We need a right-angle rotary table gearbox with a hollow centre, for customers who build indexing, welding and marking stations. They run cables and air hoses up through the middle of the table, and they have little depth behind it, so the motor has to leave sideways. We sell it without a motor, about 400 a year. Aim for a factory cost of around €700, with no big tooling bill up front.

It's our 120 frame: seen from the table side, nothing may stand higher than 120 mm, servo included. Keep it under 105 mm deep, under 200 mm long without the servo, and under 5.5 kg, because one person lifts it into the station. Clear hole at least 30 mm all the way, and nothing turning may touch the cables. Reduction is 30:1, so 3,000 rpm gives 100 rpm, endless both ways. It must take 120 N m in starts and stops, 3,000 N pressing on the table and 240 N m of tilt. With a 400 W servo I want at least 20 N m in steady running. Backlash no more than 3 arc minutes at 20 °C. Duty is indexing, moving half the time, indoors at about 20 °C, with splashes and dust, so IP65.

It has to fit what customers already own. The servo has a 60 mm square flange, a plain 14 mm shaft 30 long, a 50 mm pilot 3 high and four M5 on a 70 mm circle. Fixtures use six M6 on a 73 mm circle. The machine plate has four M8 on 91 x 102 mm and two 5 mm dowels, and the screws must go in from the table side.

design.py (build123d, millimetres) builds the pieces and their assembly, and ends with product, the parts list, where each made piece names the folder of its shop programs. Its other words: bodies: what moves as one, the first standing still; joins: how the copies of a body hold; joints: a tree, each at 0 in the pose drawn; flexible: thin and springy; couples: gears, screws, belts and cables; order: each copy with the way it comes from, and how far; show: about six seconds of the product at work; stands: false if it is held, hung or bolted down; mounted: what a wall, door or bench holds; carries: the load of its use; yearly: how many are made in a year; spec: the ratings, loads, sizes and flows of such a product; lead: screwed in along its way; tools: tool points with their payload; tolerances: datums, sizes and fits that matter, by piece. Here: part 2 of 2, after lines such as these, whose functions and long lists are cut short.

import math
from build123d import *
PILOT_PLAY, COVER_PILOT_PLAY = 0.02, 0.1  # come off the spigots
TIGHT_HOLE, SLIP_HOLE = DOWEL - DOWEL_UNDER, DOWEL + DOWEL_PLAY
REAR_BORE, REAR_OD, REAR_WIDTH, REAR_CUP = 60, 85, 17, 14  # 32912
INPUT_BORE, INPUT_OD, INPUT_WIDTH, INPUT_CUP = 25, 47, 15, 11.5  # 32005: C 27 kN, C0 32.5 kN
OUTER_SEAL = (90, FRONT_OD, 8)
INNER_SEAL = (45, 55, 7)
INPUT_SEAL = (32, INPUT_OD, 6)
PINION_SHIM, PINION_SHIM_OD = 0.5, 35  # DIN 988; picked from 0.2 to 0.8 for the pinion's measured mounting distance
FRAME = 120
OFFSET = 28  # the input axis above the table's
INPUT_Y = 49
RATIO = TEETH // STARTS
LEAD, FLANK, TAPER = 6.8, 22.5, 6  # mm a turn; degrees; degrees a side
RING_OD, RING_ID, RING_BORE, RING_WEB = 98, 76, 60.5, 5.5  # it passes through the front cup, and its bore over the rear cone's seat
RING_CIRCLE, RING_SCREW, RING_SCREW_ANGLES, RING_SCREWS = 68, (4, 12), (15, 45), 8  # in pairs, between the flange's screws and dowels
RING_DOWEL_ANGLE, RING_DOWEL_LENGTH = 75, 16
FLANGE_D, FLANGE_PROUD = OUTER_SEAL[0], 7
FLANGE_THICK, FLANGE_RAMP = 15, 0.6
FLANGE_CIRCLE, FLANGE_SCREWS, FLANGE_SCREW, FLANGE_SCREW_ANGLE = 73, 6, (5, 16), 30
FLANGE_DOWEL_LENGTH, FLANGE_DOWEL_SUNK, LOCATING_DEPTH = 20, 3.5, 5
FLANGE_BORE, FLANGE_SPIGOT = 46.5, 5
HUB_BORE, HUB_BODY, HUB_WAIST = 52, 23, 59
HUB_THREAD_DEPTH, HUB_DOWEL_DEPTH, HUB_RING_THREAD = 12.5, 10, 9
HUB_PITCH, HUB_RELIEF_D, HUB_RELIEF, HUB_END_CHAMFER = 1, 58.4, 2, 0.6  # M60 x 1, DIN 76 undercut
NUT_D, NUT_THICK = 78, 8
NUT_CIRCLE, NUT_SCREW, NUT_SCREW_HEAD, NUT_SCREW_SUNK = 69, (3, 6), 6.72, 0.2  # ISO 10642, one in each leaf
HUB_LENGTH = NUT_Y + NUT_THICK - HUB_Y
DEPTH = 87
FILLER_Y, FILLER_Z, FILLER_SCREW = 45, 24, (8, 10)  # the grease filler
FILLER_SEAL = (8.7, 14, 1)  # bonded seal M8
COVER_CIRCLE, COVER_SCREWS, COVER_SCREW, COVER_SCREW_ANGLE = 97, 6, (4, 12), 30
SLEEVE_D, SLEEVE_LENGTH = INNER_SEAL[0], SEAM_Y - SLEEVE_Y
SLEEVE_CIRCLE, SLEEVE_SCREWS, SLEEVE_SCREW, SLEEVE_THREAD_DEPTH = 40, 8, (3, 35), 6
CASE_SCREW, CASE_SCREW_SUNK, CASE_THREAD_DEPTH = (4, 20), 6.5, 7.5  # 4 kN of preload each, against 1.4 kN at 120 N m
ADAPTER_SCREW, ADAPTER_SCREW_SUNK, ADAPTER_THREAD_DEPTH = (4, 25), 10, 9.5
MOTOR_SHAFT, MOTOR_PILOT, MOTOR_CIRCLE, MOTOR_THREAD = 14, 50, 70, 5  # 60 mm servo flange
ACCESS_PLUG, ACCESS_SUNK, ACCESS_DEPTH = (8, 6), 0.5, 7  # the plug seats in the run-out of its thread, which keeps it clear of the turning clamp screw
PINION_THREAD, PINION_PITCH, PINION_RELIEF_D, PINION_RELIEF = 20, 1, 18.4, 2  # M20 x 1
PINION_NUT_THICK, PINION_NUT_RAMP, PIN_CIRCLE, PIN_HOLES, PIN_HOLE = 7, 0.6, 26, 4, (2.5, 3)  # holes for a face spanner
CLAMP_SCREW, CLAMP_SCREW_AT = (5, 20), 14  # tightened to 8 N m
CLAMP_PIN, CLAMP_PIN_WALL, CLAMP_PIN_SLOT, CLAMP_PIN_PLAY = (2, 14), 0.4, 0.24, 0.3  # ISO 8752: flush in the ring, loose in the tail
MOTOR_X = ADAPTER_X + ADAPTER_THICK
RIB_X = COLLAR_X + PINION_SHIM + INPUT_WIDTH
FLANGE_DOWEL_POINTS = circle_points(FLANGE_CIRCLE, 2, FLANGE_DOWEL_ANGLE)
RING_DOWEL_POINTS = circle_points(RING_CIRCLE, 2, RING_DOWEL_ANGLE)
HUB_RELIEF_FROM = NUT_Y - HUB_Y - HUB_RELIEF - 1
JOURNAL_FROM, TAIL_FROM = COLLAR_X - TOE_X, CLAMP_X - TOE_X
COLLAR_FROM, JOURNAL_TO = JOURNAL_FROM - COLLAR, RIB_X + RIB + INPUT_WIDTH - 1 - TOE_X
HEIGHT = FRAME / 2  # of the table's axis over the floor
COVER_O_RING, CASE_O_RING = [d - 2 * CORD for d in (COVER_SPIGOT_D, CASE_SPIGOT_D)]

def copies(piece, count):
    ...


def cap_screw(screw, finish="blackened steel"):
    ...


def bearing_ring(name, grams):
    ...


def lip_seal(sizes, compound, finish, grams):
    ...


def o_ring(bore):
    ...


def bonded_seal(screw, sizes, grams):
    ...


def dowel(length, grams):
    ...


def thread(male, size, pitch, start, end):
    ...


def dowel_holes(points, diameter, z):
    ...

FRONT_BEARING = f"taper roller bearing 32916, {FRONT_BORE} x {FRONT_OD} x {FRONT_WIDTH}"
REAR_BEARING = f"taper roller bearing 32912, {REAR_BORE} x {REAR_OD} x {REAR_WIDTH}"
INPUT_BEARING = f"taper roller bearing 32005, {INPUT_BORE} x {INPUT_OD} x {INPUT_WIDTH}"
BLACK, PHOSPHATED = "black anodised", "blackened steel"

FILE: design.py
FRONT, BACK, RIGHT, LEFT, ABOVE = [0, -1, 0], [0, 1, 0], [1, 0, 0], [-1, 0, 0], [0, 0, 1]
TABLE_FACE, INPUT_AXIS = [0, -FLANGE_PROUD, HEIGHT], [RIB_X, INPUT_Y, HEIGHT + OFFSET]
THRUST, TILT, TORQUE = 3000, 240, 120

product = {
    "name": "Right-angle hollow rotary platform, frame 120, hypoid 30:1",
    "yearly": 400,
    "pieces": {
        "Housing": {"folder": "housing", "material": "aluminium 6061-T6", "finish": BLACK},
        "Output flange": {"folder": "output_flange", "material": "alloy steel 42CrMo4", "finish": "ground steel"},
        "Hub": {"folder": "hub", "material": "alloy steel 42CrMo4", "finish": "ground steel", "threads": thread(True, REAR_BORE, HUB_PITCH, HUB_RELIEF_FROM + HUB_RELIEF, HUB_LENGTH)},
        "Ring shim": {"folder": "ring_shim", "material": "spring steel", "finish": "ground steel"},
        "Ring gear": {"folder": "ring_gear", "material": "case-hardening steel 16MnCr5", "finish": PHOSPHATED},
        "Hub nut": {"folder": "hub_nut", "material": "steel C45", "finish": "blackened steel", "threads": thread(False, REAR_BORE, HUB_PITCH, 0, NUT_THICK)},
        "Rear cover": {"folder": "rear_cover", "material": "aluminium 6061-T6", "finish": "anodised aluminium"},
        "Centre sleeve": {"folder": "centre_sleeve", "material": "stainless steel 420", "finish": "stainless steel"},
        "Pinion": {"folder": "pinion", "material": "case-hardening steel 16MnCr5", "finish": "steel", "threads": thread(True, PINION_THREAD, PINION_PITCH, JOURNAL_TO + PINION_RELIEF, TAIL_FROM)},
        "Preload spacer": {"folder": "preload_spacer", "material": "alloy steel 42CrMo4", "finish": "ground steel"},
        "Pinion nut": {"folder": "pinion_nut", "material": "alloy steel 42CrMo4", "finish": "ground steel", "threads": thread(False, PINION_THREAD, PINION_PITCH, 0, PINION_NUT_THICK)},
        "Clamp ring": {"folder": "clamp_ring", "material": "steel C45", "finish": "blackened steel"},
        "Bearing case": {"folder": "bearing_case", "material": "aluminium 6061-T6", "finish": BLACK},
        "Motor adapter": {"folder": "motor_adapter", "material": "aluminium 6061-T6", "finish": BLACK},
        "Front cup": bearing_ring(FRONT_BEARING, 160),
        "Front cone": bearing_ring(FRONT_BEARING, 390),
        "Rear cup": bearing_ring(REAR_BEARING, 95),
        "Rear cone": bearing_ring(REAR_BEARING, 190),
        "Input bearing outer ring": bearing_ring(INPUT_BEARING, 36),
        "Input bearing inner ring": bearing_ring(INPUT_BEARING, 74),
        "Pinion shim": {"bought": f"shim ring {INPUT_BORE} x {PINION_SHIM_OD} x {PINION_SHIM}, steel, DIN 988", "material": "steel strip, cold rolled", "finish": "steel", "grams": 1.85},
        "Outer seal": lip_seal(OUTER_SEAL, "FKM", "#6b3430 rubber", 55),
        "Inner seal": lip_seal(INNER_SEAL, "NBR", "black rubber", 11),
        "Input seal": lip_seal(INPUT_SEAL, "FKM", "#6b3430 rubber", 12),
        "Cover O-ring": o_ring(COVER_O_RING),
        "Sleeve O-ring": o_ring(SLEEVE_D),
        "Case O-ring": o_ring(CASE_O_RING),
        "Flange screw": cap_screw(FLANGE_SCREW),
        "Ring screw": cap_screw(RING_SCREW),
        "Cover screw": cap_screw(COVER_SCREW),
        "Sleeve screw": cap_screw(SLEEVE_SCREW),
        "Case screw": cap_screw(CASE_SCREW),
        "Adapter screw": cap_screw(ADAPTER_SCREW),
        "Clamp screw": cap_screw(CLAMP_SCREW),
        "Filler plug": cap_screw(FILLER_SCREW, "stainless steel"),
        "Access plug": {"bought": "ISO4026 M{}x{}".format(*ACCESS_PLUG), "finish": "blackened steel"},
        "Filler seal": bonded_seal(FILLER_SCREW, FILLER_SEAL, 0.55),
        "Nut screw": {"bought": "ISO10642 M{}x{}".format(*NUT_SCREW), "finish": "blackened steel"},
        "Clamp pin": {"bought": "slotted spring pin ISO 8752 {} x {}, heavy duty, 2.82 kN".format(*CLAMP_PIN), "material": "spring steel", "finish": "oiled spring steel", "grams": 0.21, "flexible": True},
        "Flange dowel": dowel(FLANGE_DOWEL_LENGTH, 3.1),
        "Ring dowel": dowel(RING_DOWEL_LENGTH, 2.5),
    },
    "bodies": {
        "frame": ["Housing-1"],
        "table": ["Output flange-1", "Hub-1", "Ring shim-1", "Ring gear-1", "Hub nut-1", "Front cone-1", "Rear cone-1", "Inner seal-1",
                  *copies("Flange screw", FLANGE_SCREWS), *copies("Flange dowel", 2), *copies("Ring screw", RING_SCREWS), *copies("Ring dowel", 2), *copies("Nut screw", 2)],
        "input": ["Pinion-1", "Pinion nut-1", "Clamp ring-1", "Clamp screw-1", "Clamp pin-1", "Pinion shim-1", "Preload spacer-1", *copies("Input bearing inner ring", 2)],
    },
    "joins": [
        ["Front cup-1", "Housing-1", "press"], ["Rear cup-1", "Housing-1", "press"], ["Front cone-1", "Hub-1", "press"], ["Rear cone-1", "Hub-1", "press"],
        ["Outer seal-1", "Housing-1", "press"], ["Inner seal-1", "Output flange-1", "press"], ["Input seal-1", "Bearing case-1", "press"],
        *[[ring, "Bearing case-1", "press"] for ring in copies("Input bearing outer ring", 2)],
        *[[ring, "Pinion-1", "press"] for ring in copies("Input bearing inner ring", 2)],
        *[[pin, "Output flange-1", "press"] for pin in copies("Flange dowel", 2)],
        *[[pin, "Hub-1", "press"] for pin in copies("Ring dowel", 2)],
        # The pinion's nut is tightened solid; the glue is anaerobic threadlocker, which also seals its thread
        ["Pinion nut-1", "Pinion-1", "glue"],
        ["Clamp ring-1", "Pinion-1", "clamp"], ["Clamp pin-1", "Clamp ring-1", "press"],
    ],
    "joints": [
        {"name": "input", "type": "hinge", "on": "frame", "moves": "input", "at": INPUT_AXIS, "axis": LEFT},
        {"name": "table", "type": "hinge", "on": "frame", "moves": "table", "at": TABLE_FACE, "axis": FRONT},
    ],
    "couples": [{"follows": "table", "drive": "input", "ratio": 1 / RATIO, "between": ["Ring gear-1", "Pinion-1"]}],
    # Sold without a motor: it has no drive, cable or board of its own.
    # The payload is the allowed thrust as a mass, which holds with the table lying face up
    "tools": [{"on": "Output flange-1", "at": TABLE_FACE, "payload_kg": THRUST / 10}],
    "order": [
        {"put": ["Housing-1"]},
        {"put": ["Rear cup-1"], "from": BACK, "travel": 34},
        {"put": ["Front cup-1"], "from": FRONT, "travel": 35},
        # The flange is the shoulder that the front cone is pressed up to
        {"group": "rotor", "steps": [
            {"put": ["Output flange-1"]},
            {"put": ["Inner seal-1"], "from": FRONT, "travel": 12},
            {"put": ["Outer seal-1"], "from": BACK, "travel": 18},
            {"put": ["Hub-1"], "from": BACK, "travel": 10},
            {"put": copies("Flange dowel", 2), "from": FRONT, "travel": 28},
            {"put": copies("Flange screw", FLANGE_SCREWS), "from": FRONT, "travel": 32},
            {"put": ["Ring shim-1"], "from": BACK, "travel": 80},
            {"put": ["Front cone-1"], "from": BACK, "travel": 80},
            {"put": ["Ring gear-1"], "from": BACK, "travel": 60},
            {"put": copies("Ring dowel", 2), "from": BACK, "travel": 66},
            {"put": copies("Ring screw", RING_SCREWS), "from": BACK, "travel": 62},
        ]},
        # The ring passes through the front cup and the cone comes to rest in it; the outer seal is pressed flush
        {"put": ["@rotor"], "from": FRONT, "travel": 90},
        {"put": ["Rear cone-1"], "from": BACK, "travel": 34},
        # At 20 C the nut is turned 45 degrees past zero end play: the warm housing lets the cups spring back, and takes most of this preload away
        {"put": ["Hub nut-1"], "from": BACK, "travel": 16},
        {"put": copies("Nut screw", 2), "from": BACK, "travel": 14},
        {"group": "shaft", "steps": [
            {"put": ["Pinion-1"]},
            {"put": ["Pinion shim-1"], "from": RIGHT, "travel": 52},
            {"put": ["Input bearing inner ring-1"], "from": RIGHT, "travel": 52},
            {"put": ["Preload spacer-1"], "from": RIGHT, "travel": 38},
        ]},
        {"group": "cartridge", "steps": [
            {"put": ["Bearing case-1"]},
            {"put": ["Input bearing outer ring-1"], "from": LEFT, "travel": 18},
            {"put": ["Input bearing outer ring-2"], "from": RIGHT, "travel": 25},
            {"put": ["@shaft"], "from": LEFT, "travel": 52},
            {"put": ["Input bearing inner ring-2"], "from": RIGHT, "travel": 36},
            # A flat plate presses the seal until it meets the case's end
            {"put": ["Input seal-1"], "from": RIGHT, "travel": 20},
            {"put": ["Pinion nut-1"], "from": RIGHT, "travel": 20},
            {"put": ["Case O-ring-1"], "from": LEFT, "travel": 40},
        ]},
        {"put": ["@cartridge"], "from": RIGHT, "travel": 42, "lead": -LEAD, "at": INPUT_AXIS},
        {"put": copies("Case screw", 4), "from": RIGHT, "travel": 36},
        # The backlash is measured here, and the ring shim ground to suit, before the flange's joint is sealed
        {"group": "back", "steps": [
            {"put": ["Rear cover-1"]},
            {"put": ["Sleeve O-ring-1"], "from": FRONT, "travel": 8},
            {"put": ["Cover O-ring-1"], "from": FRONT, "travel": 60},
        ]},
        {"put": ["@back"], "from": BACK, "travel": 70},
        {"put": copies("Cover screw", COVER_SCREWS), "from": BACK, "travel": 22},
        {"put": ["Centre sleeve-1"], "from": FRONT, "travel": 42},
        {"put": copies("Sleeve screw", SLEEVE_SCREWS), "from": BACK, "travel": 65},
        {"put": ["Clamp ring-1"], "from": RIGHT, "travel": 16},
        {"put": ["Clamp pin-1"], "from": FRONT, "travel": 25},
        {"put": ["Clamp screw-1"], "from": ABOVE, "travel": 36},
        {"put": ["Motor adapter-1"], "from": RIGHT, "travel": 28},
        {"put": copies("Adapter screw", 4), "from": RIGHT, "travel": 38},
        {"put": ["Access plug-1"], "from": ABOVE, "travel": 12},
        # About 70 g of semi-fluid grease goes in here; it is no piece
        {"put": ["Filler seal-1"], "from": LEFT, "travel": 5},
        {"put": ["Filler plug-1"], "from": LEFT, "travel": 15},
    ],
    "show": [
        {"move": {"input": 90 * RATIO}, "seconds": 1.5},
        {"move": {"input": 180 * RATIO}, "seconds": 1.5},
        {"move": {"input": 0}, "seconds": 3},
    ],
    # Each piece seats on its ground face and is centred by its pilot; the dowels clock it.
    # The screws carry the torque by a friction of 0.12: 195 N m at the ring with 6 kN each, 210 N m at the flange with 9 kN each, less the bearings' preload
    "tolerances": {
        "Output flange": {"datums": [[FLANGE_CIRCLE / 2, 0, FLANGE_THICK], [(HUB_BORE - PILOT_PLAY) / 2, 0, FLANGE_THICK + FLANGE_SPIGOT / 2]],
                          "features": dowel_holes(FLANGE_DOWEL_POINTS, TIGHT_HOLE, FLANGE_THICK / 2)},
        "Hub": {"datums": [[FLANGE_CIRCLE / 2, 0, 0], [HUB_BORE / 2, 0, FLANGE_SPIGOT / 2]],
                "features": dowel_holes(FLANGE_DOWEL_POINTS, SLIP_HOLE, HUB_DOWEL_DEPTH / 2) + dowel_holes(RING_DOWEL_POINTS, TIGHT_HOLE, HUB_BODY / 2)},
        "Ring gear": {"datums": [[RING_ID / 2, 0, 0], [RING_BORE / 2, 0, RING_WEB / 2]],
                      "features": dowel_holes(RING_DOWEL_POINTS, SLIP_HOLE, RING_WEB / 2)},
    },
    "stands": False,
    "mounted": ["Housing-1"],
    "carries": [{"on": ["Output flange-1"], "newtons": THRUST, "way": BACK}],
    "spec": {
        "size": [MOTOR_X + FRAME / 2 + FILLER_SEAL[2] + FILLER_SCREW[0], DEPTH + FLANGE_PROUD, FRAME],
        "grams": 4700,
        "ip": 65,
        "mates": [["Motor adapter-1", f"PCD {MOTOR_CIRCLE}"], ["Output flange-1", f"PCD {FLANGE_CIRCLE}"]],
        "loads": [
            {"joint": "table", "newton_metres": TORQUE},
            {"on": "Output flange-1", "newtons": 1000 * TILT / FLANGE_CIRCLE * 2, "way": BACK, "at": [0, -FLANGE_PROUD, HEIGHT + FLANGE_CIRCLE / 2]},
        ],
    },
}
